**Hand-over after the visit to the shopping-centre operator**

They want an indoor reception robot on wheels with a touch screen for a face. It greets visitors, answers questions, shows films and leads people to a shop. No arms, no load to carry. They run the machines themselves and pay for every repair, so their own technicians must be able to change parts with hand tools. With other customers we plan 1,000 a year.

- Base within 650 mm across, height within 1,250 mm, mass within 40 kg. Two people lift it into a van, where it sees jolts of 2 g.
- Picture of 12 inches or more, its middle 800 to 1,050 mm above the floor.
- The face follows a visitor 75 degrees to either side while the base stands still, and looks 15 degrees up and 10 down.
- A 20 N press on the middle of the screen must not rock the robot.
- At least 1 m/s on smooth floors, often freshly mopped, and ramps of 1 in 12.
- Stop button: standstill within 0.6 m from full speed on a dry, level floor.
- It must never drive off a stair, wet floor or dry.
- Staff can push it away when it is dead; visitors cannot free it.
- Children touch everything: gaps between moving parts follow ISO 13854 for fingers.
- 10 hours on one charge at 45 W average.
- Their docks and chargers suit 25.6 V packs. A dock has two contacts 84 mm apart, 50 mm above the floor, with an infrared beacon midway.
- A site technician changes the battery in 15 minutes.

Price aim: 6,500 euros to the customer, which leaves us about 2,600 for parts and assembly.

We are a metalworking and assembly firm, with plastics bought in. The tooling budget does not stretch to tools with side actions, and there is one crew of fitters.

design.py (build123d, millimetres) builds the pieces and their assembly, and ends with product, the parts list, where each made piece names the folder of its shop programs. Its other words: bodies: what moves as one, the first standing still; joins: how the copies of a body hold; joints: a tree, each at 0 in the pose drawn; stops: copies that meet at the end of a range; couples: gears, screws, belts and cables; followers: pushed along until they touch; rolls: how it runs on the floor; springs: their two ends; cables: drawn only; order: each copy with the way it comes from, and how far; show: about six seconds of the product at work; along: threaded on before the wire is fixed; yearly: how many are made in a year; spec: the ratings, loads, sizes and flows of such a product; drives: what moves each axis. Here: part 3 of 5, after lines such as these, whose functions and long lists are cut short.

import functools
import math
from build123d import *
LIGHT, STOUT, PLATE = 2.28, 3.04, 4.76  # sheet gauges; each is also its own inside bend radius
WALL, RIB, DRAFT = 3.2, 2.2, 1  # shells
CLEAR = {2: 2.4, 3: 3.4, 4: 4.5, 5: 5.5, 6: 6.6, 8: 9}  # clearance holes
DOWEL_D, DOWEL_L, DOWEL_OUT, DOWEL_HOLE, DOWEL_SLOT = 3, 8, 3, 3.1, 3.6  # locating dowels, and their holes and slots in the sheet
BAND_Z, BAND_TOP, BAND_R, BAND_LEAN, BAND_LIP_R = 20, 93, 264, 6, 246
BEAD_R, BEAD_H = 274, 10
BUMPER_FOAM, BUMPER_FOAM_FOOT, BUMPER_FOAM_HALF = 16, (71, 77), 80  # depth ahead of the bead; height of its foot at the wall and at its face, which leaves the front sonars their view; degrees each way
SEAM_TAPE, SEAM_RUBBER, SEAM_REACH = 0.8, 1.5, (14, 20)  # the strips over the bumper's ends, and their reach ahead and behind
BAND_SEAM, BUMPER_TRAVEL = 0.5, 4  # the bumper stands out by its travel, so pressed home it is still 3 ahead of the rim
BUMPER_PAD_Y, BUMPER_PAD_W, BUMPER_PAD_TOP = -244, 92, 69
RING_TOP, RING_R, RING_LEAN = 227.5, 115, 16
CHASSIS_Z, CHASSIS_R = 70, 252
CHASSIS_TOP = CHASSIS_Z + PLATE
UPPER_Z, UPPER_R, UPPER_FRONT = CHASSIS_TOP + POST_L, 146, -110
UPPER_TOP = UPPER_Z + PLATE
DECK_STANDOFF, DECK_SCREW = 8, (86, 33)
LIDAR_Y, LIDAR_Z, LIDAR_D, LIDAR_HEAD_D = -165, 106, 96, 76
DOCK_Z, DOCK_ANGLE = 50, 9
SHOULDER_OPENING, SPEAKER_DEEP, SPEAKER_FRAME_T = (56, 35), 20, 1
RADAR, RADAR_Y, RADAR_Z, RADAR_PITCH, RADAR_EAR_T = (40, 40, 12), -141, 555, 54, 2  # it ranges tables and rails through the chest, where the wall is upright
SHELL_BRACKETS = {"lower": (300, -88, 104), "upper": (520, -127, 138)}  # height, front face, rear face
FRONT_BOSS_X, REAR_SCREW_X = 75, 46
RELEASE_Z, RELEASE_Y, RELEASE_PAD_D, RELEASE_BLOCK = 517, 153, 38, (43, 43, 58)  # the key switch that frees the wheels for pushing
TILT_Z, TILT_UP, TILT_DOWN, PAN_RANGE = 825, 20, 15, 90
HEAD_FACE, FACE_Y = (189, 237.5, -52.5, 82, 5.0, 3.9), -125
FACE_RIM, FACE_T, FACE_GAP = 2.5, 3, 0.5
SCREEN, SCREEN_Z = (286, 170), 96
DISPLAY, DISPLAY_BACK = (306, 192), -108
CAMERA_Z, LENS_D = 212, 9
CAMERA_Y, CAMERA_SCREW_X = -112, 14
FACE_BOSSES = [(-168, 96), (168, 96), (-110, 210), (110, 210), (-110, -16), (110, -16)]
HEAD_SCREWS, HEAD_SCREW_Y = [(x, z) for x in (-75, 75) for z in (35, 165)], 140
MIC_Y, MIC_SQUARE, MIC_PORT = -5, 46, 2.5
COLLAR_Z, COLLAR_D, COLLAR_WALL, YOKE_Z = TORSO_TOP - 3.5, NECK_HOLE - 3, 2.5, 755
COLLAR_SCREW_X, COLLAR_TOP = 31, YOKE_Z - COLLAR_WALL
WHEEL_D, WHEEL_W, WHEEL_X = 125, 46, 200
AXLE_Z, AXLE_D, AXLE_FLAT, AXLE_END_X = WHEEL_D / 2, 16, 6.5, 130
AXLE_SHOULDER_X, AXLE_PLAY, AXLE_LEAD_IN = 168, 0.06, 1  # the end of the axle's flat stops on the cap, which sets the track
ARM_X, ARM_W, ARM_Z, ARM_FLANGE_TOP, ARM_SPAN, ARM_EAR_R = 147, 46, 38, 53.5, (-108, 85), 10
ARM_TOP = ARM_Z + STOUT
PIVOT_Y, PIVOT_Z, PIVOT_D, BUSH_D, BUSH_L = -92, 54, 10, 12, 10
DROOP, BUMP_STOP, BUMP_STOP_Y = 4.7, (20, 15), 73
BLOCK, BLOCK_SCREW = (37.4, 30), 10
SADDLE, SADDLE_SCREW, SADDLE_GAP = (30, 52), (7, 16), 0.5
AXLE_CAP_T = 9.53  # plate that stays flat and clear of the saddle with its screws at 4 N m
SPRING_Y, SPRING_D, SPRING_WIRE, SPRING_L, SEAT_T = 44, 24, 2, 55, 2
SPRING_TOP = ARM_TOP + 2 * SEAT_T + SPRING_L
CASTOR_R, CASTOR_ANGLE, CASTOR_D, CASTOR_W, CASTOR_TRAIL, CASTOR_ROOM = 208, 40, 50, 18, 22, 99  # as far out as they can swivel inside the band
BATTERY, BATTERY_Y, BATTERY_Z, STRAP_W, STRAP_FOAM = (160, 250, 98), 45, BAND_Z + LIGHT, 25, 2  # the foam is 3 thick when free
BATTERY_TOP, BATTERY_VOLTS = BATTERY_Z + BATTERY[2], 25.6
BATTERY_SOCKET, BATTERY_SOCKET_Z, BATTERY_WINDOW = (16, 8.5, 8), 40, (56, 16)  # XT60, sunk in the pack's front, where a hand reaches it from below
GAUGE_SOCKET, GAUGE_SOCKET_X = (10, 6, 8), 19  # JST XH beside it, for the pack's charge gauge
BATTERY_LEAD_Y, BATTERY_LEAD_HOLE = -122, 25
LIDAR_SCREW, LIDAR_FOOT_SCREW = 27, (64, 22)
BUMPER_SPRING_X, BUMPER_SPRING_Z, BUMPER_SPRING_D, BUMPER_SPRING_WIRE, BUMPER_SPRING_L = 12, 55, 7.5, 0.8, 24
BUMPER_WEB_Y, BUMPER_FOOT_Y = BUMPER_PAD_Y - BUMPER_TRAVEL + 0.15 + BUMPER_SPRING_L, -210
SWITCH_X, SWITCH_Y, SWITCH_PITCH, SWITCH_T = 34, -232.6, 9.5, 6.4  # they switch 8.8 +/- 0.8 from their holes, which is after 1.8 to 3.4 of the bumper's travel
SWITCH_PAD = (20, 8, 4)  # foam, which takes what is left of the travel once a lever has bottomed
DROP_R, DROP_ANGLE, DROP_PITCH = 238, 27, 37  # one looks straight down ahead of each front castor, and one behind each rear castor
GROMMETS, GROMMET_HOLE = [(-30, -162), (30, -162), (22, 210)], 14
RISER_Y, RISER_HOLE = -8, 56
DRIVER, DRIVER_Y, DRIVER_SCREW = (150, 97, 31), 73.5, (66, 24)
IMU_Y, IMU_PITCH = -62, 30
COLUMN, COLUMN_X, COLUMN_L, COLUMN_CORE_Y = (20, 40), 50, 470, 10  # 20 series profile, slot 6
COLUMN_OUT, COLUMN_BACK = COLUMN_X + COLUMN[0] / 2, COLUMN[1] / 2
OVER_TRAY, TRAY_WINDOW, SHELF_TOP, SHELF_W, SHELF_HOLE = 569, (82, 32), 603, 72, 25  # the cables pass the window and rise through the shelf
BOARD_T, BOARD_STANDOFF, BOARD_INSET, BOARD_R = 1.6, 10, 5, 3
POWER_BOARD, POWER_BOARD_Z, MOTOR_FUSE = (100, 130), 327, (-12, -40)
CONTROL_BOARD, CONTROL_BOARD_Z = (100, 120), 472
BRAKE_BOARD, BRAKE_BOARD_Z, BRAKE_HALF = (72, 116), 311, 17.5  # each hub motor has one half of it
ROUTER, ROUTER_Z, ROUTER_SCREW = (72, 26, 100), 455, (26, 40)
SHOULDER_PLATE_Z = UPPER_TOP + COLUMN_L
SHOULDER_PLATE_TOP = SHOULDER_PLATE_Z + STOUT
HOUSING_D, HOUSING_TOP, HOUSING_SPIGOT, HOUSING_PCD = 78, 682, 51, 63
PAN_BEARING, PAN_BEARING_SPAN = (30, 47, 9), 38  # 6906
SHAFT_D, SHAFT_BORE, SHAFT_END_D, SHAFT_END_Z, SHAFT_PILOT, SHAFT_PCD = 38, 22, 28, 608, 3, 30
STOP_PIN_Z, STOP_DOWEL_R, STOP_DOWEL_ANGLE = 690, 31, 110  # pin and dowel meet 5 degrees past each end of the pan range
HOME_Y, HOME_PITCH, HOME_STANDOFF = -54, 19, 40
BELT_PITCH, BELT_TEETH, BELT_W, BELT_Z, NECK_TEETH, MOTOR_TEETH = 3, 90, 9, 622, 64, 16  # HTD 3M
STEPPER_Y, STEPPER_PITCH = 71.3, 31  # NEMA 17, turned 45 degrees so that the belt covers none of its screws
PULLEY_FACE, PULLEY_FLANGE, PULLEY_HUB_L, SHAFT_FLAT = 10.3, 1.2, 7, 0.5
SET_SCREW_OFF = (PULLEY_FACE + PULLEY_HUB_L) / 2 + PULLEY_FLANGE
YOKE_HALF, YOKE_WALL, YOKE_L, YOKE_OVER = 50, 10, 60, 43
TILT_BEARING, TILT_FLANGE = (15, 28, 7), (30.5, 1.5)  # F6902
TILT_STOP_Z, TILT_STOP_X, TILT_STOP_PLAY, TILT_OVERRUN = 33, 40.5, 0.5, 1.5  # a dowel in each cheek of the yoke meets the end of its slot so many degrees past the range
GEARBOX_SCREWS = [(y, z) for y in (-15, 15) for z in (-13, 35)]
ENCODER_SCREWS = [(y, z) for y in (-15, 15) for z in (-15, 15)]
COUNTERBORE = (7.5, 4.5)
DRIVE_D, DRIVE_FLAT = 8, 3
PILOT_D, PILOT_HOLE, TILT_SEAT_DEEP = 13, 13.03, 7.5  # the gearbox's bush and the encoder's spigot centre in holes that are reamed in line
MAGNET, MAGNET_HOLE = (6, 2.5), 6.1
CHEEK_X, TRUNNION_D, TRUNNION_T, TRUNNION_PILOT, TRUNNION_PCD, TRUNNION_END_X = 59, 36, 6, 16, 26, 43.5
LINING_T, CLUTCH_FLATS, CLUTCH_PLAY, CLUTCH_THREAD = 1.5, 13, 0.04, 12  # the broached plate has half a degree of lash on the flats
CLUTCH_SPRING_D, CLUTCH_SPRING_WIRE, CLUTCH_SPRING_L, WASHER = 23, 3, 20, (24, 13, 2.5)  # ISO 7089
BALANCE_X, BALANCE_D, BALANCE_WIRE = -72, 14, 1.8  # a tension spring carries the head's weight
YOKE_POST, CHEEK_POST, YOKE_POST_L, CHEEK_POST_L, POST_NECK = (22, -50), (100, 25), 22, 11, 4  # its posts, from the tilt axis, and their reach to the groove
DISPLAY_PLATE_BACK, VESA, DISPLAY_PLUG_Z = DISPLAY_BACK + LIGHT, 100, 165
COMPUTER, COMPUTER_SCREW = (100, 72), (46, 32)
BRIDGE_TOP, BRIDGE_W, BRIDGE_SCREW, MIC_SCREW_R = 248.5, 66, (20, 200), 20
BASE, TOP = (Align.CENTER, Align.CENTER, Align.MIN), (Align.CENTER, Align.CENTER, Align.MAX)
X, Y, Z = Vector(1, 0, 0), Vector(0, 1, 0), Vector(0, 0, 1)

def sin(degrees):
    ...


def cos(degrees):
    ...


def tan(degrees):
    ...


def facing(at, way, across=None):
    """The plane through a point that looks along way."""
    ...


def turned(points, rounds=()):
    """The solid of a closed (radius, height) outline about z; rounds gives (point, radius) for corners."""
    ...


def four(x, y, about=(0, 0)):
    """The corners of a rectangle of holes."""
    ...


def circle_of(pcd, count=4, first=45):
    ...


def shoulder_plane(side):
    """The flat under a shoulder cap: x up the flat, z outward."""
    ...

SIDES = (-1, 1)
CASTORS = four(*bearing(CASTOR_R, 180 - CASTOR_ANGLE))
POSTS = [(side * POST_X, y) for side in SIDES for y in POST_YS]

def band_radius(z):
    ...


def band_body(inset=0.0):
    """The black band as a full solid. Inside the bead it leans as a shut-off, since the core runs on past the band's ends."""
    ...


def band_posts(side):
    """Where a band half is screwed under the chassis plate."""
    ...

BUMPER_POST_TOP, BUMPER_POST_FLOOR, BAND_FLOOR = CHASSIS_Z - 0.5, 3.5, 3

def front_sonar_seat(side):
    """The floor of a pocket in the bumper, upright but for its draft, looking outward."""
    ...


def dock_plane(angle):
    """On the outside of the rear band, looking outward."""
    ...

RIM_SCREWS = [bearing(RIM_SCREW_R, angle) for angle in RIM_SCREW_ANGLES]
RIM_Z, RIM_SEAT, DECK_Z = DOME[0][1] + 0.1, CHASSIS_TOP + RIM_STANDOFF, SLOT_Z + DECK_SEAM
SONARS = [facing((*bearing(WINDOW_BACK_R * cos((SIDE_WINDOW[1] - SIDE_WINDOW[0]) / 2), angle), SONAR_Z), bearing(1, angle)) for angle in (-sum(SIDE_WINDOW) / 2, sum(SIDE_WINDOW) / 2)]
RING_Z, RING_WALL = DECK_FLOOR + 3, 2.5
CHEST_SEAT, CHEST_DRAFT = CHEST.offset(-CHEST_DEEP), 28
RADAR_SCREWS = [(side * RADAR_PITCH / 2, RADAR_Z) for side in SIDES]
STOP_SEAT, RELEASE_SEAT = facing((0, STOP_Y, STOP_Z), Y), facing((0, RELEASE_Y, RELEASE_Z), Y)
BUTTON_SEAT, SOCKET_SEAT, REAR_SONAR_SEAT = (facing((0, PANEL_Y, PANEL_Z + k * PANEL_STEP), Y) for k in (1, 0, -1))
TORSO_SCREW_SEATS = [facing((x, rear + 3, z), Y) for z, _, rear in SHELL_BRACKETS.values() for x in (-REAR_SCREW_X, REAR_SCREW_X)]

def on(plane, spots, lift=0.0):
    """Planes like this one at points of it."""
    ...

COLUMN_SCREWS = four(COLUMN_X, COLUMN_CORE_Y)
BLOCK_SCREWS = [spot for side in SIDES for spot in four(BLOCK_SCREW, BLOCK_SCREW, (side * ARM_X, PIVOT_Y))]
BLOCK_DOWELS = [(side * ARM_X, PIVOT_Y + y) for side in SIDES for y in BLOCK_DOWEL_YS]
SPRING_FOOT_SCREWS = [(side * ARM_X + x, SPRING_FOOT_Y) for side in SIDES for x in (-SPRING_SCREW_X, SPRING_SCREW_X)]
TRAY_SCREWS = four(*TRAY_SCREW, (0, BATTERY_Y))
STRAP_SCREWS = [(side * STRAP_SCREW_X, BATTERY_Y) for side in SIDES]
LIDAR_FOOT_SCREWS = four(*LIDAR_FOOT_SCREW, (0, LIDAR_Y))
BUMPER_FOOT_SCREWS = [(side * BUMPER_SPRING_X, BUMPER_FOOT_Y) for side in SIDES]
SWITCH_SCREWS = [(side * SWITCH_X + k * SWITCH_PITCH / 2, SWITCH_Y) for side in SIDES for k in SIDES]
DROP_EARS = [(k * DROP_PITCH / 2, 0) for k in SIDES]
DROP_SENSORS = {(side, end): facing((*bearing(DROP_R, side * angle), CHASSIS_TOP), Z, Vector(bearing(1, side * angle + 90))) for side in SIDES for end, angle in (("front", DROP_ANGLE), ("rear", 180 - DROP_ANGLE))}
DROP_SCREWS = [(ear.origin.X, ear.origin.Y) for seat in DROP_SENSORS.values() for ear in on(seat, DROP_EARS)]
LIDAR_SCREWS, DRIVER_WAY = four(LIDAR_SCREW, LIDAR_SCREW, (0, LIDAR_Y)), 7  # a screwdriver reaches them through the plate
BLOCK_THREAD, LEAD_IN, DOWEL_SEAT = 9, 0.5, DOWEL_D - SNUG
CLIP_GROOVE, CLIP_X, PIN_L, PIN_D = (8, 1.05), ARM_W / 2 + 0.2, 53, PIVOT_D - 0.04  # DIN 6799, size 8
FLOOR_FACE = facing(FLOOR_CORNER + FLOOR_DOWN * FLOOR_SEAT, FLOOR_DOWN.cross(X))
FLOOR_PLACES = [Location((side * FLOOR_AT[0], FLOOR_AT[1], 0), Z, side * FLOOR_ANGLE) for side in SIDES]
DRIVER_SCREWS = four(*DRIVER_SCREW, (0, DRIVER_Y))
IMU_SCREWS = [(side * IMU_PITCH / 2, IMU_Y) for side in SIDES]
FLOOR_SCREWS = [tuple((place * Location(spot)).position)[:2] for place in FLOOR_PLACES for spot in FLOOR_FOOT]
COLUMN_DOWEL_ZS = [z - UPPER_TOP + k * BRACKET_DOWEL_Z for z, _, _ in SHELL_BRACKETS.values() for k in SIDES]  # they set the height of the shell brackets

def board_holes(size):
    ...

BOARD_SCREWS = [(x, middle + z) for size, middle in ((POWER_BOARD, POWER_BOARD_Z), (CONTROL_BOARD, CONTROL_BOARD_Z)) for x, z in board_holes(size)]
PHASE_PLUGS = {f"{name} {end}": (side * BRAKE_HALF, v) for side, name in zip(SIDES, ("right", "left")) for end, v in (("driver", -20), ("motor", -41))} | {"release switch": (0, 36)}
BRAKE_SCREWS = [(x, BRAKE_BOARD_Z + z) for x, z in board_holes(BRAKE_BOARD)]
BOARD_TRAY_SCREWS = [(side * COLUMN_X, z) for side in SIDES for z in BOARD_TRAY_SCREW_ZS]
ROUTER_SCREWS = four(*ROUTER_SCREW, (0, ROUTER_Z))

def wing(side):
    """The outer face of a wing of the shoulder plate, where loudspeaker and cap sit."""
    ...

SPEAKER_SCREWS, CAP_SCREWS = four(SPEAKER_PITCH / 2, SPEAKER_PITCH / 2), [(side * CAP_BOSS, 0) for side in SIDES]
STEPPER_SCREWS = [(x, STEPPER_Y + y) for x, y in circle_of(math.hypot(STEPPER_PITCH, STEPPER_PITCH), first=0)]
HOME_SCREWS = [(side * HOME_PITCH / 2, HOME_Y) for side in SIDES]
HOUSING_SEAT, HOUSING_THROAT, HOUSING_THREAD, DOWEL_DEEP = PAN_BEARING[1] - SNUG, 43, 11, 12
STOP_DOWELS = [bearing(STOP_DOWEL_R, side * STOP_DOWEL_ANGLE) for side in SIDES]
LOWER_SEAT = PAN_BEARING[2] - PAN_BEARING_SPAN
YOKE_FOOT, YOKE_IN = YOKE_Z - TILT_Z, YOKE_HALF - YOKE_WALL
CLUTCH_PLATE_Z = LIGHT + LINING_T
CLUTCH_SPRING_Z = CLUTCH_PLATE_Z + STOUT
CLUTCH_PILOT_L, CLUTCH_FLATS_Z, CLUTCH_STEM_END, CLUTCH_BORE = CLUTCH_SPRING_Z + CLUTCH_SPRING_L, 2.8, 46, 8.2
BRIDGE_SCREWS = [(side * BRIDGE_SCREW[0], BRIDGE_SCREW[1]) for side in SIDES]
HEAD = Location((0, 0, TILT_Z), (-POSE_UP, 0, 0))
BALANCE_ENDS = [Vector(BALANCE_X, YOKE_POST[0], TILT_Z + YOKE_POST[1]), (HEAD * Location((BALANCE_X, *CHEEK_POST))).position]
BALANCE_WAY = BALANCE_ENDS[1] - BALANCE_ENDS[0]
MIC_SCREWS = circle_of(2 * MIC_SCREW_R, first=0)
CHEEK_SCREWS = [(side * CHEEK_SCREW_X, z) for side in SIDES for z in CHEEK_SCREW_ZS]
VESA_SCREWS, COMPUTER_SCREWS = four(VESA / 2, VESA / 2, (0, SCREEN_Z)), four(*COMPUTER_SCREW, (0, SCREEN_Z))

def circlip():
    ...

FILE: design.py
def bumper_foam():
    """Its back follows the bumper's wall and bead."""
    (low, high), bead, face = BUMPER_FOAM_FOOT, BAND_TOP - BEAD_H, BEAD_R + BUMPER_FOAM
    with BuildPart() as foam:
        with BuildSketch(Plane.XZ.rotated((0, 0, -90 - BUMPER_FOAM_HALF))):
            Polygon((band_radius(low), low), (face, high), (face, BAND_TOP), (BEAD_R, BAND_TOP), (BEAD_R - 0.3, bead + 1.5), (band_radius(bead - 1), bead - 1), align=None)
        revolve(axis=Axis.Z, revolution_arc=2 * BUMPER_FOAM_HALF)
    return foam.part


def seam_strip(side):
    """Rubber on tape, stuck to the rear band's end; the tape's thickness is the play in which the bumper slides."""
    ahead, behind = SEAM_REACH
    with BuildPart() as strip:
        add(band_body(-SEAM_TAPE - SEAM_RUBBER) & Solid.make_box(40, ahead + behind, 100, Plane((side * 270 - 20, -ahead, 0))))
        add(band_body(), mode=Mode.SUBTRACT)
        add(band_body(-SEAM_TAPE) & Solid.make_box(600, 300, 100, Plane((-300, -300, 0))), mode=Mode.SUBTRACT)
    return strip.part


CONTACT_NUT_H, TERMINAL_T = 4.7, 0.8


def ring_terminal():
    with BuildPart() as terminal:
        with BuildSketch():
            Circle(4.75)
            Rectangle(9, 3.4, align=(Align.MIN, Align.CENTER))
            Circle(2.65, mode=Mode.SUBTRACT)
        extrude(amount=TERMINAL_T)
        with BuildSketch(Plane.YZ.offset(7.3)):
            with Locations((0, 2.9)):
                Circle(2.45)
        extrude(amount=10.5)
    return terminal.part


AXLE_L = WHEEL_X - AXLE_END_X


def hub_stator():
    with BuildPart() as stator:
        add(turned([(5, -AXLE_L), (AXLE_D / 2 - LEAD_IN, -AXLE_L), (AXLE_D / 2, LEAD_IN - AXLE_L), (AXLE_D / 2, -14), (42, -14), (42, 14), (AXLE_D / 2, 14), (AXLE_D / 2, 19), (0, 19), (0, 4 - AXLE_L), (5, 4 - AXLE_L)]))
        with Locations((AXLE_FLAT, 0, -AXLE_L)):
            Box(4, AXLE_D, AXLE_SHOULDER_X - AXLE_END_X, align=(Align.MIN, Align.CENTER, Align.MIN), mode=Mode.SUBTRACT)
    return stator.part


def hub_rotor():
    half, bore = WHEEL_W / 2, AXLE_D / 2 + 0.05
    return turned([(0, half), (16, half), (20, half - 3), (46, half - 3), (48, half), (52, half), (52, -half), (48, -half), (46, 3 - half), (20, 3 - half), (16, -half), (bore, -half),
                   (bore, -14.2), (42.5, -14.2), (42.5, 14.2), (bore, 14.2), (bore, 19.5), (0, 19.5)])


def hub_tyre():
    half, r = WHEEL_W / 2 - 1, WHEEL_D / 2
    return turned([(52, -half), (r, -half), (r, half), (52, half)], [((r, -half), 7), ((r, half), 7)])


CASTOR_AXLE_Z = CASTOR_D / 2 - CHASSIS_Z


def castor_head():
    return turned([(0, 15), (3, 15), (4, 14), (4, 0), (16, 0), (18, -2), (18, -4), (6, -4), (6, -6.4), (8.5, -6.4), (8.5, -8.4), (0, -8.4)])


def castor_fork():
    with BuildPart() as fork:
        with BuildSketch(Plane.XY.offset(-4.2)):
            Circle(18)
            Rectangle(25, 26)
            Circle(6.1, mode=Mode.SUBTRACT)
        extrude(amount=-2)
        with BuildSketch(Plane.XZ.offset(11), Plane.XZ.offset(-13)):
            Polygon((-12.5, -4.2), (CASTOR_TRAIL - 6.3, CASTOR_AXLE_Z - 4.6), (CASTOR_TRAIL + 7.4, CASTOR_AXLE_Z + 2.4), (12.5, -4.2), align=None)
            with Locations((CASTOR_TRAIL, CASTOR_AXLE_Z)):
                Circle(8)
        extrude(amount=2, dir=-Y)
        with Locations(facing((CASTOR_TRAIL, 0, CASTOR_AXLE_Z), Y)):
            Cylinder(3, 30)
    return fork.part


def castor_wheel():
    r, half = CASTOR_D / 2, CASTOR_W / 2
    side = [(3.1, 10.8), (7, 10.8), (7, 4.5), (18.5, 4.5), (18.5, half), (r, half)]
    return turned(side + [(x, -z) for x, z in reversed(side)], [((r, half), 3.5), ((r, -half), 3.5)])


def battery():
    with BuildPart() as pack:
        Box(*BATTERY, align=BASE)
        fillet(pack.edges(), 4)
        with Locations(facing((0, -BATTERY[1] / 2, BATTERY_SOCKET_Z - BATTERY_Z), -Y)):
            Box(*BATTERY_SOCKET, align=TOP, mode=Mode.SUBTRACT)
            with Locations((GAUGE_SOCKET_X, 0)):
                Box(*GAUGE_SOCKET, align=TOP, mode=Mode.SUBTRACT)
    return pack.part


def lidar():
    base, head = LIDAR_D / 2, LIDAR_HEAD_D / 2
    with BuildPart() as scanner:
        add(turned([(0, 0), (base, 0), (base, 20), (head, 21), (head - 1, 42), (0, 42)], [((base, 20), 2), ((head - 1, 42), 4)]))
        Box(16, 8, 5, align=TOP)  # sockets for Ethernet and supply
        with Locations(*[facing((x, y, 0), -Z) for x, y in four(LIDAR_SCREW, LIDAR_SCREW)]):
            Hole(1.5, 6)
    return scanner.part


BARREL_L = 26


def barrel_sensor():
    """An M12 barrel with a flange; it looks along z."""
    return turned([(0, -BARREL_L), (5.4, -BARREL_L), (6, 0.6 - BARREL_L), (6, 0), (7.5, 0), (7.5, 1.5), (6.5, 2.5), (5, 2.5), (5, 2), (0, 2)])


DROP_BODY, DROP_EAR_T, DROP_LENS, FLOOR_LENS = (29.5, 13, 9), 1.5, 5, 12.6


def drop_sensor(lens, length):
    """Its ears stand on z = 0 and its lens on the plane lens."""
    with BuildPart() as sensor:
        with BuildSketch():
            SlotOverall(DROP_PITCH + 7.5, 7.5)
            with GridLocations(DROP_PITCH, 0, 2, 1):
                Circle(1.6, mode=Mode.SUBTRACT)
        extrude(amount=DROP_EAR_T)
        Box(*DROP_BODY, align=BASE)
        with BuildSketch(lens):
            SlotOverall(26, 8)
        extrude(amount=length)
    return sensor.part


def switch_case():
    with BuildPart() as case:
        with BuildSketch():
            with Locations((0, 2.2)):
                Rectangle(19.8, 10.2)
            with GridLocations(SWITCH_PITCH, 0, 2, 1):
                Circle(1.175, mode=Mode.SUBTRACT)
        extrude(amount=SWITCH_T)
        with Locations(*[(x, -6.1, SWITCH_T / 2) for x in (-8, 0.8, 8)]):  # solder tags
            Box(0.5, 6.4, 3.2)
    return case.part


LEVER_HINGE = (-8.6, 7.6, SWITCH_T / 2)


def switch_lever():
    with BuildPart() as lever:
        with Locations(Location(LEVER_HINGE, (0, 0, 12.5))):
            Cylinder(0.3, 3.6)
            Box(16, 0.3, 3.6, align=(Align.MIN, Align.CENTER, Align.CENTER))
    return lever.part


def wheel_driver():
    with BuildPart() as driver:
        Box(*DRIVER, align=TOP)
        fillet(driver.edges().filter_by(Axis.Z), 4)
        with Locations((0, 0, -DRIVER[2])):  # cooling grooves
            with GridLocations(10, 0, 11, 1):
                Box(5, DRIVER[1], 4, align=BASE, mode=Mode.SUBTRACT)
        with Locations(*four(*DRIVER_SCREW)):
            Hole(2, 7)
    return driver.part


def inertial_sensor():
    with BuildPart() as sensor:
        with BuildSketch():
            RectangleRounded(IMU_PITCH + 8, 20, 3)
            with GridLocations(IMU_PITCH, 0, 2, 1):
                Circle(1.6, mode=Mode.SUBTRACT)
        extrude(amount=2)
        Box(22, 20, 9, align=BASE)
    return sensor.part


LED_Z, LED_W, LED_GAP = 200, 8, 12
LED_R = RING_R - RING_WALL + (LED_Z - RING_TOP) * tan(RING_LEAN)


def led_strip():
    flare = LED_W / 2 * tan(RING_LEAN)
    with BuildPart() as strip:
        with BuildSketch(Plane.YZ.rotated((0, 0, LED_GAP / 2))):
            Polygon((LED_R - flare, -LED_W / 2), (LED_R + flare, LED_W / 2), (LED_R + flare - 2, LED_W / 2), (LED_R - flare - 2, -LED_W / 2), align=None)
        revolve(axis=Axis.Z, revolution_arc=360 - LED_GAP)
    return strip.part


# ---------------------------------------------------------------- bought units of the torso
def router():
    with BuildPart() as case:
        Box(*ROUTER, align=(Align.CENTER, Align.MAX, Align.CENTER))
        fillet(case.edges().filter_by(Axis.Y), 4)
        with Locations(*[facing((x, 0, z), Y) for x, z in four(*ROUTER_SCREW)]):
            Hole(1.5, 6)
    return case.part


def stop_body():
    return turned([(0, -13), (11, -13), (11, 0), (14.75, 0), (14.75, 11), (9.15, 11), (9.15, 5), (0, 5)], [((14.75, 11), 1.2)])


def stop_head():
    return turned([(0, 10.2), (9, 10.2), (9, 20), (20, 20), (20, 39), (0, 39)], [((20, 39), 9.5), ((20, 20), 1.5)])


def stop_contacts():
    with BuildPart() as contacts:
        with BuildSketch(Plane.XY.offset(-13)):
            RectangleRounded(29.5, 29.5, 2)
        extrude(amount=-6)
        with Locations((0, 0, -19)):
            with GridLocations(10, 0, 2, 1):
                Box(9.7, 38, 28, align=TOP)
    return contacts.part


RELEASE_NECK = 13

def release_body():
    return turned([(0, -RELEASE_NECK), (11, -RELEASE_NECK), (11, 0), (14.75, 0), (14.75, 6), (7.1, 6), (7.1, -10.1), (0, -10.1)], [((14.75, 6), 1.2)])


def release_lock():
    with BuildPart() as lock:
        add(turned([(0, -10), (7, -10), (7, 6), (6.5, 6.5), (0, 6.5)]))
        Box(2, 8, 16, mode=Mode.SUBTRACT)  # keyway
    return lock.part


def release_contacts():
    with BuildPart() as contacts:
        with BuildSketch(Plane.XY.offset(-RELEASE_NECK)):
            RectangleRounded(*RELEASE_BLOCK[:2], 4)
        extrude(amount=-RELEASE_BLOCK[2])
    return contacts.part


def button_body():
    with BuildPart() as body:
        add(turned([(0, -30), (8.5, -30), (8.5, -16), (9.5, -16), (9.5, 0), (11, 0), (11, 1.2), (10.2, 2), (7.35, 2), (7.35, -3.1), (0, -3.1)]))
        with Locations((0, 0, -30)):
            with GridLocations(4.75, 0, 3, 1):
                Box(0.5, 2.8, 7, align=TOP)
    return body.part


def button_cap():
    return turned([(0, -0.5), (7.25, -0.5), (7.25, 2), (6.95, 2.3), (0, 2.3)])


def charge_socket():
    with BuildPart() as socket:
        add(turned([(0, -14), (6, -14), (6, 0), (6.9, 0), (6.9, 1.5), (6.4, 2), (3.15, 2), (3.15, -8), (1.22, -8), (1.22, 0), (0, 0)]))
        with Locations((0, 0, -14)):
            with GridLocations(0, 4, 1, 3):
                Box(2.2, 0.4, 4.5, align=TOP)
    return socket.part


def presence_sensor():
    return turned([(0, 0), (8, 0), (8, -9), (7, -10), (0, -10)])


def obstacle_radar():
    """The front of its ears is z = 0; it looks along z."""
    with BuildPart() as radar:
        with BuildSketch():
            RectangleRounded(RADAR_PITCH + 12, RADAR[1], 4)
            with GridLocations(RADAR_PITCH, 0, 2, 1):
                Circle(CLEAR[4] / 2, mode=Mode.SUBTRACT)
        extrude(amount=-RADAR_EAR_T)
        with BuildSketch():
            RectangleRounded(*RADAR[:2], 4)
        extrude(amount=RADAR[2])
    return radar.part


def loudspeaker():
    with BuildPart() as speaker:
        with BuildSketch():
            RectangleRounded(66, 66, 8)
            with Locations(*SPEAKER_SCREWS):
                Circle(1.8, mode=Mode.SUBTRACT)
        extrude(amount=SPEAKER_FRAME_T)
        add(turned([(0, 0), (30, 0), (25.5, -19), (21.5, -19), (21.5, -22), (22.5, -22), (22.5, -30), (21.5, -30), (21.5, -33), (0, -33)]))
        add(turned([(0, 1), (28.5, 1), (23, -2), (9.5, -15), (5, -12), (0, -11.5)]), mode=Mode.SUBTRACT)  # cone and dust cap
        with Locations((-24.5, 0, -19)):  # solder tags
            Box(8, 9, 1.5, align=TOP)
    return speaker.part


STEPPER_L, STEPPER_THREAD, STEPPER_CAP = 48, 4.5, (30, 30, 11)


def stepper_case():
    with BuildPart() as case:
        with BuildSketch():
            Rectangle(42.3, 42.3)
            Rectangle(54, 54, rotation=45, mode=Mode.INTERSECT)
        extrude(amount=-STEPPER_L)
        Cylinder(11, 2, align=BASE)
        with Locations((21, 0, 6 - STEPPER_L)):  # socket
            Box(12, 16, 7)
        with Locations((0, 0, -STEPPER_L)):  # encoder
            Box(*STEPPER_CAP, align=TOP)
        with Locations(*four(STEPPER_PITCH / 2, STEPPER_PITCH / 2)):
            Hole(1.5, STEPPER_THREAD)
        with Locations((0, 0, 2)):
            Hole(2.55, STEPPER_L - 2)
    return case.part


def d_shaft(d, inside, out, flat, flat_length):
    with BuildPart() as shaft:
        add(turned([(0, -inside), (d / 2, -inside), (d / 2, out - 0.4), (d / 2 - 0.4, out), (0, out)]))
        with Locations((flat, 0, out)):
            Box(d, d, flat_length, align=(Align.MIN, Align.CENTER, Align.MAX), mode=Mode.SUBTRACT)
    return shaft.part


BELT_RADII = [teeth * BELT_PITCH / (2 * math.pi) for teeth in (NECK_TEETH, MOTOR_TEETH)]
BELT_SLOPE = math.asin((BELT_RADII[0] - BELT_RADII[1]) / STEPPER_Y)
BELT_RUN, BELT_LAND, BELT_BACK = STEPPER_Y * math.cos(BELT_SLOPE), 0.38, 0.8


def belt_point(along, out):
    """The point that lies so far round the belt from the neck pulley's tangent, and so far outside the pitch line; x runs from neck to motor."""
    (big, small), slope = BELT_RADII, BELT_SLOPE
    wrap = small * (math.pi - 2 * slope)
    if along < BELT_RUN:
        return (big + out) * math.sin(slope) + along * math.cos(slope), (big + out) * math.cos(slope) - along * math.sin(slope)
    if along < BELT_RUN + wrap:
        turn = math.pi / 2 - slope - (along - BELT_RUN) / small
        return STEPPER_Y + (small + out) * math.cos(turn), (small + out) * math.sin(turn)
    if along < 2 * BELT_RUN + wrap:
        x, y = belt_point(2 * BELT_RUN + wrap - along - 1e-9, out)
        return x, -y
    turn = slope - math.pi / 2 - (along - 2 * BELT_RUN - wrap) / big
    return (big + out) * math.cos(turn), (big + out) * math.sin(turn)


def belt():
    tooth = [(-1, 0), (-0.5, 1), (0.5, 1), (1, 0)]
    big, small = (belt_point(along, BELT_BACK) for along in (0, BELT_RUN))
    with BuildPart() as loop:
        with BuildSketch(Plane.XY.offset(-BELT_W / 2)):
            with BuildLine():
                Line(big, small)
                ThreePointArc(small, (STEPPER_Y + BELT_RADII[1] + BELT_BACK, 0), (small[0], -small[1]))
                Line((small[0], -small[1]), (big[0], -big[1]))
                ThreePointArc((big[0], -big[1]), (-BELT_RADII[0] - BELT_BACK, 0), big)
            make_face()
            Polygon(*[belt_point((k + 0.5) * BELT_PITCH + u, -BELT_LAND - deep) for k in range(BELT_TEETH) for u, deep in tooth][::-1], align=None, mode=Mode.SUBTRACT)
        extrude(amount=BELT_W)
    return loop.part


NECK_PULLEY, MOTOR_PULLEY = (NECK_TEETH, SHAFT_END_D, 40, 4, (0, 90)), (MOTOR_TEETH, 5, 12, 3, (0,))  # teeth, bore, hub, set screws and their angles


def pulley(teeth, bore, hub, screw, angles, first):
    """The middle of its teeth is z = 0, the hub lies below; first is the angle of a groove."""
    tip, half = teeth * BELT_PITCH / (2 * math.pi) - BELT_LAND, PULLEY_FACE / 2
    with BuildPart() as wheel:
        with BuildSketch(Plane.XY.offset(-half)):
            Circle(tip)
            with PolarLocations(tip - 0.2, teeth, first):
                Circle(1.12, mode=Mode.SUBTRACT)
        extrude(amount=PULLEY_FACE)
        with Locations((0, 0, half), (0, 0, -half - PULLEY_FLANGE)):
            Cylinder(tip + 1.8, PULLEY_FLANGE, align=BASE)
        with Locations((0, 0, -half - PULLEY_FLANGE)):
            Cylinder(hub / 2, PULLEY_HUB_L, align=TOP)
        Hole(bore / 2)
        with Locations(*[facing((0, 0, -SET_SCREW_OFF), (cos(angle), sin(angle), 0)) for angle in angles]):
            Cylinder(screw / 2, hub, align=BASE, mode=Mode.SUBTRACT)
    return wheel.part


def neck_pulley():
    return pulley(*NECK_PULLEY, 180 - math.degrees(BELT_SLOPE - BELT_PITCH / 2 / BELT_RADII[0]))


def motor_pulley():
    return pulley(*MOTOR_PULLEY, math.degrees(BELT_SLOPE + (BELT_PITCH / 2 - BELT_RUN % BELT_PITCH) / BELT_RADII[1]))


def home_sensor():
    with BuildPart() as sensor:
        with BuildSketch():
            RectangleRounded(HOME_PITCH + 7, 7, 1)
            with GridLocations(HOME_PITCH, 0, 2, 1):
                Circle(1.6, mode=Mode.SUBTRACT)
        extrude(amount=2)
        with BuildSketch(Plane.YZ.offset(-3.5)):  # the fork that the stop pin passes through
            Polygon((-6, 0), (14, 0), (14, 2.5), (6, 2.5), (6, 12.5), (14, 12.5), (14, 15), (-6, 15), align=None)
        extrude(amount=7, dir=X)
    return sensor.part


GEARBOX_H, TILT_MOTOR_TOP, ENCODER = 33, 98, (40, 40, 10)


def tilt_motor():
    """Its mounting face is z = 0; the motor stands along x."""
    with BuildPart() as motor:
        with BuildSketch():
            with Locations((11, 0)):
                RectangleRounded(58, 40, 3)
        extrude(amount=-GEARBOX_H)
        Cylinder(PILOT_D / 2, 1, align=BASE)
        add(facing((40, 0, -GEARBOX_H / 2), X).location * turned([(0, 0), (15.75, 0), (15.75, 52), (6.3, 52), (6.3, 54.4), (0, 54.4)], [((15.75, 52), 1.5)]))
        with Locations(*[(92, side * 10.4, -GEARBOX_H / 2) for side in SIDES]):  # solder tags
            Box(TILT_MOTOR_TOP - 92, 0.5, 2.8, align=(Align.MIN, Align.CENTER, Align.CENTER))
        with Locations(*[(z, y) for y, z in GEARBOX_SCREWS]):
            Hole(2, 6)
        with Locations((0, 0, 1)):
            Hole(DRIVE_D / 2 + 0.05, GEARBOX_H - 2)
    return motor.part


def tilt_encoder():
    with BuildPart() as encoder:
        Cylinder(PILOT_D / 2, 2, align=BASE)
        chamfer(encoder.edges().sort_by(Axis.Z)[-1], LEAD_IN)
        with BuildSketch():
            RectangleRounded(*ENCODER[:2], 4)
        extrude(amount=-ENCODER[2])
        with Locations(*ENCODER_SCREWS):
            Hole(2, 6)
    return encoder.part


def magnet():
    with BuildPart() as disc:
        Cylinder(MAGNET[0] / 2, MAGNET[1], align=TOP)
        chamfer(disc.edges().filter_by(GeomType.CIRCLE), 0.15)
    return disc.part


DISPLAY_T = DISPLAY_BACK - FACE_Y - FACE_T - FACE_GAP


def display_case():
    """Its back is z = 0."""
    with BuildPart() as case:
        with BuildSketch():
            RectangleRounded(*DISPLAY, 2.5)
        extrude(amount=DISPLAY_T)
        with Locations((0, DISPLAY_PLUG_Z - SCREEN_Z)):  # socket
            Box(26, 9, 6, align=TOP)
        with Locations(*[facing((x, y, 0), -Z) for x, y in four(VESA / 2, VESA / 2)]):  # VESA 100
            Hole(2, 7)
    return case.part


def display_glass():
    with BuildPart() as glass:
        with BuildSketch(Plane.XY.offset(DISPLAY_T)):
            RectangleRounded(*SCREEN, 1)
        extrude(amount=FACE_T + FACE_GAP)
    return glass.part


def camera():
    """The board's front is z = 0."""
    with BuildPart() as module:
        with BuildSketch():
            RectangleRounded(2 * CAMERA_SCREW_X + 8, 14, 1.5)
            with GridLocations(2 * CAMERA_SCREW_X, 0, 2, 1):
                Circle(1.2, mode=Mode.SUBTRACT)
        extrude(amount=-BOARD_T)
        front = CAMERA_Y - FACE_Y - 0.3
        add(turned([(0, 0), (6, 0), (6, 5), (LENS_D / 2, 5), (LENS_D / 2, front), (2.6, front), (2.2, front - 0.8), (0, front - 0.5)]))
        Box(9, 5, 6, align=TOP)  # socket
    return module.part


COMPUTER_PLUGS = {"supply": (3, -29), "network": (-4, -29), "left speaker": (14, -29), "right speaker": (-14, -29), "display": (0, 29), "camera": (-24, 29), "microphones": (24, 29)}  # x and height
COMPUTER_PLUG_H = 9


def computer():
    """The board's underside is z = 0; its y points down the head."""
    with BuildPart() as board:
        with BuildSketch():
            RectangleRounded(*COMPUTER, 3)
            with Locations(*four(*COMPUTER_SCREW)):
                Circle(1.6, mode=Mode.SUBTRACT)
        extrude(amount=BOARD_T)
        Box(60, 40, 18, align=BASE)  # heat sink
        with Locations((0, 0, 6)):
            with GridLocations(5, 0, 11, 1):
                Box(3, 40, 12, align=BASE, mode=Mode.SUBTRACT)
        with Locations(*[(x, -z) for x, z in COMPUTER_PLUGS.values()]):
            Box(6.5, 8, COMPUTER_PLUG_H, align=BASE)
    return board.part


MIC_H, MIC_SEAL = 9, (8, 3, 4)  # foam 6 thick, drawn as the crown squeezes it


def microphone_array():
    with BuildPart() as array:
        with BuildSketch():
            Circle(38)
            with Locations(*MIC_SCREWS):
                Circle(1.6, mode=Mode.SUBTRACT)
        extrude(amount=BOARD_T)
        with GridLocations(MIC_SQUARE, MIC_SQUARE, 2, 2):  # capsules in their boots
            Cylinder(MIC_SEAL[0] / 2, MIC_H, align=BASE)
        Box(9, 6, 5, align=TOP)  # socket
    return array.part


# ---------------------------------------------------------------- where every copy stands
PLACES = {}


def lot(piece, *places):
    """Sets copies of a piece at planes or locations, and gives their names."""
    known = PLACES.setdefault(piece, [])
    known += [Location(place) for place in places]
    return [f"{piece}-{k + 1}" for k in range(len(known) - len(places), len(known))]


def up(spots, z):
    return [facing((x, y, z), Z) for x, y in spots]


def down(spots, z):
    return [facing((x, y, z), -Z) for x, y in spots]


def along_y(spots, y, way):
    return [facing((x, y, z), Y * way) for x, z in spots]


def behind(plane, depth):
    """The plane so far under this one, looking the other way."""
    return Plane(plane.offset(-depth).origin, plane.x_dir, -plane.z_dir)


HERE, BUMPER_OUT = Location(), Location((0, -BUMPER_TRAVEL, 0))


def in_head(piece, *places):
    return lot(piece, *[HEAD * Location(place) for place in places])


class Base:
    plate = lot("Chassis plate", HERE)
    castors = [Plane((x, y, CHASSIS_Z), Y, Z) for x, y in CASTORS]
    castor_heads, castor_forks = lot("Castor head", *castors), lot("Castor fork", *castors)
    castor_wheels = lot("Castor wheel", *[facing((x, y + CASTOR_TRAIL, CASTOR_D / 2), X) for x, y in CASTORS])
    castor_nuts = lot("Castor nut", *up(CASTORS, CHASSIS_TOP))
    grommets = lot("Plate grommet", *up(GROMMETS, CHASSIS_Z)) + lot("Battery grommet", Location((0, BATTERY_LEAD_Y, CHASSIS_Z)))
    bump_stops = lot("Bump stop", *up([(side * ARM_X, BUMP_STOP_Y) for side in SIDES], CHASSIS_Z))
    posts = lot("Post", *up(POSTS, CHASSIS_TOP))
    post_screws = lot("Frame screw", *down(POSTS, CHASSIS_Z))
    tray, tray_screws = lot("Battery tray", HERE), lot("Short screw", *down(TRAY_SCREWS, CHASSIS_Z - LIGHT))
    battery = lot("Battery", Location((0, BATTERY_Y, BATTERY_Z)))
    strap, strap_screws = lot("Battery strap", HERE), lot("Short screw", *up(STRAP_SCREWS, CHASSIS_TOP + LIGHT))
    foam = lot("Strap foam", Location((0, BATTERY_Y, BATTERY_TOP)))
    drop_sensors, drop_screws = lot("Drop sensor", *DROP_SENSORS.values()), lot("Board screw", *up(DROP_SCREWS, CHASSIS_TOP + DROP_EAR_T))
    lidar_bracket, lidar = lot("Lidar bracket", HERE), lot("Lidar", Location((0, LIDAR_Y, LIDAR_Z)))
    lidar_screws = lot("Board screw", *down(LIDAR_SCREWS, LIDAR_Z - LIGHT))
    lidar_foot_screws = lot("Short screw", *up(LIDAR_FOOT_SCREWS, CHASSIS_TOP + LIGHT))
    switch_seats = down([(side * SWITCH_X, SWITCH_Y) for side in SIDES], CHASSIS_Z)
    switches, levers = lot("Bumper switch", *switch_seats), lot("Bumper switch lever", *switch_seats)
    switch_screws = lot("Switch screw", *down(SWITCH_SCREWS, CHASSIS_Z - SWITCH_T))
    spring_spots = [(side * BUMPER_SPRING_X, BUMPER_SPRING_Z) for side in SIDES]
    bumper_bracket, bumper_foot_screws = lot("Bumper bracket", HERE), lot("Short screw", *down(BUMPER_FOOT_SCREWS, CHASSIS_Z - LIGHT))
    studs = lot("Spring stud", *along_y(spring_spots, BUMPER_WEB_Y + LIGHT, -1))
    bumper_springs = lot("Bumper spring", *along_y(spring_spots, BUMPER_WEB_Y, -1))
    bumper, bumper_screws = lot("Bumper", BUMPER_OUT), lot("Bumper screw", *down(band_posts(-1), BUMPER_POST_TOP - BUMPER_POST_FLOOR))
    pad_face = facing((0, BUMPER_PAD_Y - BUMPER_TRAVEL, BUMPER_PAD_TOP), Y + Z * tan(0.5))
    pads = lot("Switch pad", *on(pad_face, [(side * SWITCH_X, SWITCH_PAD[1] / 2) for side in SIDES]))
    cushion, seam_strips = lot("Bumper foam", BUMPER_OUT), lot("Right seam strip", HERE) + lot("Left seam strip", HERE)
    front_seats = [Plane(BUMPER_OUT * front_sonar_seat(side).location) for side in SIDES]
    front_sonars, front_nuts = lot("Ultrasonic sensor", *front_seats), lot("Barrel nut", *[behind(seat, WALL) for seat in front_seats])
    band, band_screws = lot("Rear band", HERE), lot("Short screw", *down(band_posts(1), CHASSIS_Z - BAND_FLOOR))
    contact_seats = [dock_plane(side * DOCK_ANGLE) for side in SIDES]
    terminal_seats = [Plane(seat.offset(-WALL - 0.03 - CONTACT_NUT_H).origin, Z - seat.z_dir * seat.z_dir.Z, -seat.z_dir) for seat in contact_seats]
    contacts, terminals = lot("Charge contact", *contact_seats), lot("Ring terminal", *terminal_seats)
    contact_nuts, terminal_nuts = (lot("Contact nut", *places) for places in zip(*[(seat.offset(-CONTACT_NUT_H), seat.offset(TERMINAL_T)) for seat in terminal_seats]))  # no plastic in the current's joint
    receiver, receiver_nut = lot("Dock receiver", dock_plane(0)), lot("Barrel nut", behind(dock_plane(0), WALL + 0.08))
    rim_standoffs, rim, rim_screws = lot("Rim standoff", *up(RIM_SCREWS, CHASSIS_TOP)), lot("Rim", HERE), lot("Short screw", *up(RIM_SCREWS, RIM_SEAT + 3))
    sonars = lot("Ultrasonic sensor", *[seat.offset(0.14) for seat in SONARS])
    sonar_nuts = lot("Barrel nut", *[behind(seat, RIB + 0.14) for seat in SONARS])
    upper, upper_screws = lot("Upper plate", HERE), lot("Frame screw", *up(POSTS, UPPER_TOP))
    riser = lot("Riser grommet", Location((0, RISER_Y, UPPER_Z)))
    driver, driver_screws = lot("Wheel driver", Location((0, DRIVER_Y, UPPER_Z))), lot("Cover screw", *up(DRIVER_SCREWS, UPPER_TOP))
    imu, imu_screws = lot("Inertial sensor", Location((0, IMU_Y, UPPER_TOP))), lot("Board screw", *up(IMU_SCREWS, UPPER_TOP + 2))
    floor_seats = [Plane(place * FLOOR_FACE.location) for place in FLOOR_PLACES]
    floor_brackets, floor_foot_screws = lot("Floor sensor bracket", *FLOOR_PLACES), lot("Short screw", *down(FLOOR_SCREWS, UPPER_Z - LIGHT))
    floor_sensors, floor_screws = lot("Floor sensor", *floor_seats), lot("Board screw", *[ear for seat in floor_seats for ear in on(seat, DROP_EARS, DROP_EAR_T)])
    deck_standoffs, deck, ring = lot("Deck standoff", *up(four(*DECK_SCREW), UPPER_TOP)), lot("Deck", HERE), lot("Foot ring", HERE)
    leds, deck_screws = lot("LED strip", Location((0, 0, LED_Z))), lot("Cover screw", *up(four(*DECK_SCREW), RING_Z + RING_WALL))


class WheelUnit:
    """A hub motor on its sprung arm; side is 1 on the robot's left."""

    def __init__(self, side):
        x, self.side, self.name = side * ARM_X, side, "left" if side > 0 else "right"
        pivot = [Plane((x, PIVOT_Y, PIVOT_Z), Z, X * way) for way in SIDES]
        hub, clamp = Plane((side * WHEEL_X, 0, AXLE_Z), Z, X * side), four(*SADDLE_SCREW, (x, 0))
        self.arm, self.nuts = lot("Swing arm", Location((x, 0, 0))), lot("Arm nut", *down(clamp, ARM_Z))
        self.block, self.bushes = lot("Pivot block", Location((x, PIVOT_Y, PIVOT_Z))), lot("Pivot bush", *[plane.offset(BLOCK[0] / 2) for plane in pivot])
        self.dowels = lot("Locating dowel", *down([spot for spot in BLOCK_DOWELS if spot[0] == x], CHASSIS_Z + DOWEL_OUT))
        self.block_screws = lot("Block screw", *up([spot for spot in BLOCK_SCREWS if spot[0] * side > 0], CHASSIS_TOP))
        self.pin, self.clips = lot("Pivot pin", pivot[1]), lot("Pin clip", *[Plane(plane.offset(CLIP_X + 0.02).origin, -Z, plane.z_dir) for plane in pivot])
        self.saddle, self.cap = lot("Axle saddle", Location((x, 0, AXLE_Z))), lot("Axle cap", Location((x, 0, AXLE_Z + AXLE_FLAT)))
        self.screws = lot("Axle screw", *up(clamp, AXLE_Z + AXLE_FLAT + AXLE_CAP_T))
        self.stator, self.rotor, self.tyre = lot("Hub motor stator", hub), lot("Hub motor rotor", hub), lot("Hub motor tyre", hub)
        seat = [(x, SPRING_Y)]
        self.seat, self.seat_screw = lot("Spring seat", *up(seat, ARM_TOP)), lot("Cover screw", *down(seat, ARM_Z))
        self.spring, self.bracket = lot("Wheel spring", *up(seat, ARM_TOP + SEAT_T)), lot("Spring bracket", Location((x, 0, 0)))
        self.top_seat, self.top_screw = lot("Spring seat", *down(seat, SPRING_TOP)), lot("Cover screw", *up(seat, SPRING_TOP + STOUT))
        self.foot_screws = lot("Cover screw", *up([spot for spot in SPRING_FOOT_SCREWS if spot[0] * side > 0], CHASSIS_TOP + STOUT))
        self.swinging = self.arm + self.nuts + self.pin + self.clips + self.saddle + self.cap + self.screws + self.stator + self.seat + self.seat_screw


UNITS = [WheelUnit(side) for side in SIDES]
BOARD_Y = COLUMN_BACK + BOARD_STANDOFF
POWER_FACE, CONTROL_FACE = (facing((0, BOARD_Y, z), Y, -X) for z in (POWER_BOARD_Z, CONTROL_BOARD_Z))
BRAKE_FACE = facing((0, COLUMN_BACK + LIGHT - BOARD_STANDOFF, BRAKE_BOARD_Z), -Y)


class Torso:
    columns, column_screws = lot("Column", *[Plane((side * COLUMN_X, 0, UPPER_TOP), X * side, Z) for side in SIDES]), lot("Column screw", *down(COLUMN_SCREWS, UPPER_Z))
    dowels = lot("Locating dowel", *[facing((side * (COLUMN_OUT + DOWEL_OUT), 0, UPPER_TOP + z), -X * side) for side in SIDES for z in COLUMN_DOWEL_ZS])
    lower_brackets, upper_brackets = (lot(f"{level.title()} shell bracket", *[Location((0, 0, z), (0, turn, 0)) for turn in (180, 0)]) for level, (z, _, _) in SHELL_BRACKETS.items())
    bracket_nuts = lot("Shell nut", *[facing((side * REAR_SCREW_X, rear - LIGHT, z), -Y) for z, _, rear in SHELL_BRACKETS.values() for side in SIDES])
    side_seats = [Plane((side * COLUMN_OUT, y, z), Y, X * side) for z, _, _ in SHELL_BRACKETS.values() for side in SIDES for y in (-COLUMN_CORE_Y, COLUMN_CORE_Y)]
    rear_seats = along_y(sorted(BOARD_TRAY_SCREWS, key=lambda spot: spot[1]), COLUMN_BACK, 1)
    side_nuts, rear_nuts = lot("Slot nut", *side_seats), lot("Slot nut", *rear_seats)
    side_screws, rear_screws = lot("Bracket screw", *[seat.offset(LIGHT) for seat in side_seats]), lot("Bracket screw", *[seat.offset(LIGHT) for seat in rear_seats])
    tray, standoffs = lot("Board tray", HERE), lot("Board standoff", *along_y(BOARD_SCREWS, COLUMN_BACK, 1), *along_y(BRAKE_SCREWS, COLUMN_BACK + LIGHT, -1))
    grommet = lot("Shelf grommet", Location((0, 0, SHELF_TOP - LIGHT)))
    router, router_screws = lot("Router", Location((0, COLUMN_BACK, ROUTER_Z))), lot("Board screw", *along_y(ROUTER_SCREWS, COLUMN_BACK + LIGHT, 1))
    boards = lot("Power board", POWER_FACE) + lot("Control board", CONTROL_FACE) + lot("Brake board", BRAKE_FACE)
    board_screws = lot("Board screw", *along_y(BOARD_SCREWS, BOARD_Y + BOARD_T, 1), *on(BRAKE_FACE, board_holes(BRAKE_BOARD), BOARD_T))
    plate, plate_screws = lot("Shoulder plate", HERE), lot("Column screw", *up(COLUMN_SCREWS, SHOULDER_PLATE_TOP))
    speakers = lot("Loudspeaker", *map(wing, SIDES))
    speaker_screws = lot("Board screw", *[seat for side in SIDES for seat in on(wing(side), SPEAKER_SCREWS, SPEAKER_FRAME_T)])
    speaker_seals = lot("Speaker seal", *[wing(side).offset(SPEAKER_FRAME_T) for side in SIDES])
    caps = lot("Shoulder cap", *map(shoulder_plane, SIDES))
    cap_screws = lot("Shoulder cap screw", *[behind(seat, STOUT) for side in SIDES for seat in on(wing(side), CAP_SCREWS)])
    front, window, presence = lot("Torso front", HERE), lot("Chest window", CHEST_SEAT), lot("Presence sensor", CHEST_SEAT)
    front_screws = lot("Shell screw", *[facing((side * FRONT_BOSS_X, front + LIGHT, z), Y) for z, front, _ in SHELL_BRACKETS.values() for side in SIDES])
    radar, radar_screws = lot("Obstacle radar", facing((0, RADAR_Y, RADAR_Z), -Y)), lot("Shell screw", *along_y(RADAR_SCREWS, RADAR_Y + RADAR_EAR_T, 1))
    rear, shell_screws = lot("Torso rear", HERE), lot("Cover screw", *TORSO_SCREW_SEATS)
    stop, stop_head, stop_contacts = lot("Stop button", STOP_SEAT), lot("Stop button head", STOP_SEAT), lot("Stop button contacts", STOP_SEAT)
    release, release_lock, release_contacts = lot("Release switch", RELEASE_SEAT), lot("Release switch lock", RELEASE_SEAT), lot("Release switch contacts", RELEASE_SEAT)
    release_nut = lot("Release switch nut", behind(RELEASE_SEAT, 3))
    button, button_cap = lot("Power button", BUTTON_SEAT), lot("Power button cap", BUTTON_SEAT)
    socket, sonar = lot("Charge socket", SOCKET_SEAT), lot("Ultrasonic sensor", REAR_SONAR_SEAT)
    panel_nuts = lot("Stop button nut", behind(STOP_SEAT, 3)) + lot("Power button nut", behind(BUTTON_SEAT, 3)) + lot("Barrel nut", behind(SOCKET_SEAT, 3), behind(REAR_SONAR_SEAT, 3))


class Neck:
    housing, housing_screws = lot("Pan housing", Location((0, 0, HOUSING_TOP))), lot("Block screw", *down(circle_of(HOUSING_PCD), SHOULDER_PLATE_Z))
    bearings = [facing((0, 0, HOUSING_TOP - PAN_BEARING[2]), Z), facing((0, 0, HOUSING_TOP + LOWER_SEAT), -Z)]
    outer_rings, inner_rings = lot("Pan bearing outer ring", *bearings), lot("Pan bearing inner ring", *bearings)
    dowels = lot("Stop dowel", *up(STOP_DOWELS, HOUSING_TOP - DOWEL_DEEP))
    shaft, pin = lot("Neck shaft", Location((0, 0, HOUSING_TOP))), lot("Stop pin", facing((0, -SHAFT_BORE / 2, STOP_PIN_Z), -Y))
    circlip = lot("Shaft circlip", facing((0, 0, HOUSING_TOP - PAN_BEARING_SPAN - 0.03), -Z))
    pulley = lot("Neck pulley", Location((0, 0, BELT_Z)))
    pulley_screws = lot("Neck pulley screw", *[facing(Vector(0, 0, BELT_Z - SET_SCREW_OFF) + way * (SHAFT_END_D / 2 - flat + 6), way) for way, flat in ((X, SHAFT_FLAT), (Y, 0))])
    stepper_seat = Plane((0, STEPPER_Y, SHOULDER_PLATE_TOP), X + Y, -Z)
    stepper = lot("Pan motor", stepper_seat)
    stepper_shaft = lot("Pan motor shaft", facing((0, STEPPER_Y, SHOULDER_PLATE_TOP), -Z))
    stepper_screws = lot("Board screw", *down(STEPPER_SCREWS, SHOULDER_PLATE_Z))
    motor_pulley = lot("Motor pulley", facing((0, STEPPER_Y, BELT_Z), -Z))
    motor_pulley_screw = lot("Motor pulley screw", facing((2 + 4, STEPPER_Y, BELT_Z + SET_SCREW_OFF), X))
    belt = lot("Pan belt", Plane((0, 0, BELT_Z), Y, Z))
    home_z = SHOULDER_PLATE_TOP + HOME_STANDOFF
    home_standoffs, home = lot("Home standoff", *up(HOME_SCREWS, SHOULDER_PLATE_TOP)), lot("Home sensor", Location((0, HOME_Y, home_z)))
    home_screws = lot("Board screw", *up(HOME_SCREWS, home_z + 2))
    yoke, yoke_screws = lot("Yoke", Location((0, 0, TILT_Z))), lot("Yoke screw", *up(circle_of(SHAFT_PCD), YOKE_Z + YOKE_WALL))
    shroud, collar = lot("Neck shroud", HERE), lot("Neck collar", HERE)
    collar_screws = lot("Yoke screw", *down([(side * COLLAR_SCREW_X, 0) for side in SIDES], COLLAR_TOP - COLLAR_WALL))
    tilt_seats = [facing((side * (YOKE_HALF + TILT_FLANGE[1] - TILT_BEARING[2]), 0, TILT_Z), X * side) for side in SIDES]
    tilt_outer, tilt_inner = lot("Tilt bearing outer ring", *tilt_seats), lot("Tilt bearing inner ring", *tilt_seats)
    tilt_stops = lot("Stop dowel", *[facing((side * TILT_STOP_X, 0, TILT_Z + TILT_STOP_Z), X * side) for side in SIDES])
    encoder, motor = lot("Tilt encoder", Plane((-YOKE_IN, 0, TILT_Z), Z, -X)), lot("Tilt motor", Plane((YOKE_IN, 0, TILT_Z), Z, X))
    encoder_screws, motor_screws = (lot("Gearbox screw", *[facing((side * (YOKE_HALF - COUNTERBORE[1]), y, TILT_Z + z), X * side) for y, z in spots]) for side, spots in ((-1, ENCODER_SCREWS), (1, GEARBOX_SCREWS)))
    post = lot("Yoke spring post", facing((-YOKE_HALF, YOKE_POST[0], TILT_Z + YOKE_POST[1]), -X))
    spring_seat = facing(BALANCE_ENDS[0], BALANCE_WAY, BALANCE_WAY.cross(X)).offset(-(POST_NECK + BALANCE_WIRE) / 2)
    spring = lot("Balance spring", spring_seat)
    turning = (inner_rings + shaft + pin + circlip + pulley + pulley_screws + yoke + yoke_screws + shroud + collar + collar_screws + tilt_outer + tilt_stops + encoder + motor + encoder_screws + motor_screws
               + post + spring)

COMPUTER_Y, MIC_Z = DISPLAY_BACK + BOARD_STANDOFF, BRIDGE_TOP - LIGHT + BOARD_STANDOFF


class Head:
    magnet, motor_shaft = in_head("Encoder magnet", facing((-TRUNNION_END_X, 0, 0), X)), in_head("Tilt motor shaft", Plane((YOKE_IN, 0, 0), Z, X))
    hubs = [Plane((side * CHEEK_X, 0, 0), Z, X * side) for side in SIDES]
    trunnions, cheeks = in_head("Encoder trunnion", hubs[0]) + in_head("Drive trunnion", hubs[1]), in_head("Right head cheek", HERE) + in_head("Left head cheek", HERE)
    trunnion_screws = in_head("Short screw", *on(hubs[0], circle_of(TRUNNION_PCD), LIGHT))
    linings, clutch_spring = in_head("Clutch lining", hubs[1].offset(-LINING_T), hubs[1].offset(LIGHT)), in_head("Clutch spring", hubs[1].offset(CLUTCH_SPRING_Z))
    clutch = (in_head("Clutch plate", hubs[1].offset(CLUTCH_PLATE_Z)) + clutch_spring
              + in_head("Clutch washer", hubs[1].offset(CLUTCH_PILOT_L)) + in_head("Clutch nut", hubs[1].offset(CLUTCH_PILOT_L + WASHER[2])))
    rear_nuts = in_head("Shell nut", *along_y(HEAD_SCREWS, HEAD_SCREW_Y - LIGHT, -1))
    post_nut, post = in_head("Shell nut", facing((-CHEEK_X, *CHEEK_POST), X)), in_head("Cheek spring post", facing((-CHEEK_X - LIGHT, *CHEEK_POST), -X))
    bridge = in_head("Microphone bridge", HERE)
    bridge_nuts = in_head("Shell nut", *[facing((side * (CHEEK_X - LIGHT), y, z), -X * side) for side in SIDES for y, z in BRIDGE_SCREWS])
    bridge_screws = in_head("Short screw", *[facing((side * (CHEEK_X + LIGHT), y, z), X * side) for side in SIDES for y, z in BRIDGE_SCREWS])
    mic_seat = Plane((0, MIC_Y, MIC_Z))
    mic_standoffs, mics = in_head("Board standoff", *on(mic_seat, MIC_SCREWS, -BOARD_STANDOFF)), in_head("Microphone array", mic_seat)
    mic_screws, mic_seals = in_head("Board screw", *on(mic_seat, MIC_SCREWS, BOARD_T)), in_head("Microphone seal", *on(mic_seat, four(MIC_SQUARE / 2, MIC_SQUARE / 2), MIC_H))
    plate, plate_nuts = in_head("Display plate", HERE), in_head("Shell nut", *along_y(CHEEK_SCREWS, DISPLAY_BACK, -1))
    cheek_screws = in_head("Short screw", *along_y(CHEEK_SCREWS, DISPLAY_PLATE_BACK + LIGHT, 1))
    screen = facing((0, DISPLAY_BACK, SCREEN_Z), -Y)
    display, display_screws = in_head("Display", screen) + in_head("Display glass", screen), in_head("Short screw", *along_y(VESA_SCREWS, DISPLAY_PLATE_BACK, 1))
    standoffs, computer = in_head("Board standoff", *along_y(COMPUTER_SCREWS, DISPLAY_BACK, 1)), in_head("Computer", facing((0, COMPUTER_Y, SCREEN_Z), Y))
    computer_screws = in_head("Board screw", *along_y(COMPUTER_SCREWS, COMPUTER_Y + BOARD_T, 1))
    front, panel = in_head("Head front", HERE), in_head("Face panel", facing((0, FACE_Y + FACE_T, 0), -Y))
    front_screws = in_head("Shell screw", *along_y(FACE_BOSSES, DISPLAY_PLATE_BACK, 1))
    camera = in_head("Camera", facing((0, CAMERA_Y, CAMERA_Z), -Y))
    camera_screws = in_head("Camera screw", *along_y([(side * CAMERA_SCREW_X, CAMERA_Z) for side in SIDES], CAMERA_Y + BOARD_T, 1))
    rear, rear_screws = in_head("Head rear", HERE), in_head("Cover screw", *along_y(HEAD_SCREWS, HEAD_SCREW_Y + 3, 1))
    strips, nape = in_head("Right cheek strip", HERE) + in_head("Left cheek strip", HERE), in_head("Nape strip", HERE)
    chin_pad, nape_pad = in_head("Chin pad", HERE), in_head("Nape pad", HERE)
    tilting = (Neck.tilt_inner + magnet + motor_shaft + trunnions + cheeks + trunnion_screws + linings + clutch + rear_nuts + post_nut + post + bridge + bridge_nuts + bridge_screws + mic_standoffs + mics + mic_screws
               + mic_seals + plate + plate_nuts + cheek_screws + display + display_screws + standoffs + computer + computer_screws + front + panel + front_screws + camera + camera_screws + rear + rear_screws + strips + nape
               + chin_pad + nape_pad)


# ---------------------------------------------------------------- cables
POWER_PLUGS = {"battery": (-28, -54), "wheel driver": (28, -54), "dock": (-42, -16), "socket": (-42, 0), "power button": (-42, 16), "stop button": (42, -2), "brake": (8, -3),
               "head": (-26, 56), "control": (0, 56), "router": (26, 56), "lidar": (36, 56)}
SIDE_SENSORS = ["side sonar", "front sonar", "front drop", "rear drop", "floor", "bumper"]
EDGE_PLUGS = {1: [*[f"left {name}" for name in SIDE_SENSORS], "dock receiver", "inertial", "stop button"], -1: [*[f"right {name}" for name in SIDE_SENSORS], "rear sonar", "presence", "home"]}
CONTROL_PLUGS = {"supply": (0, -51), "wheel driver": (26, -52), "light": (-26, -52), "pan motor": (-26, 52), "pan encoder": (-12, 52), "tilt motor": (0, 52), "tilt encoder": (12, 52), "router": (28, 52),
                 "radar": (30, 12), "battery": (30, -5),
                 **{name: (-side * 44, 11 * (k - 4)) for side, names in EDGE_PLUGS.items() for k, name in enumerate(names)}}
BRAKE_PLUGS = {"coils": (0, 51), **PHASE_PLUGS}
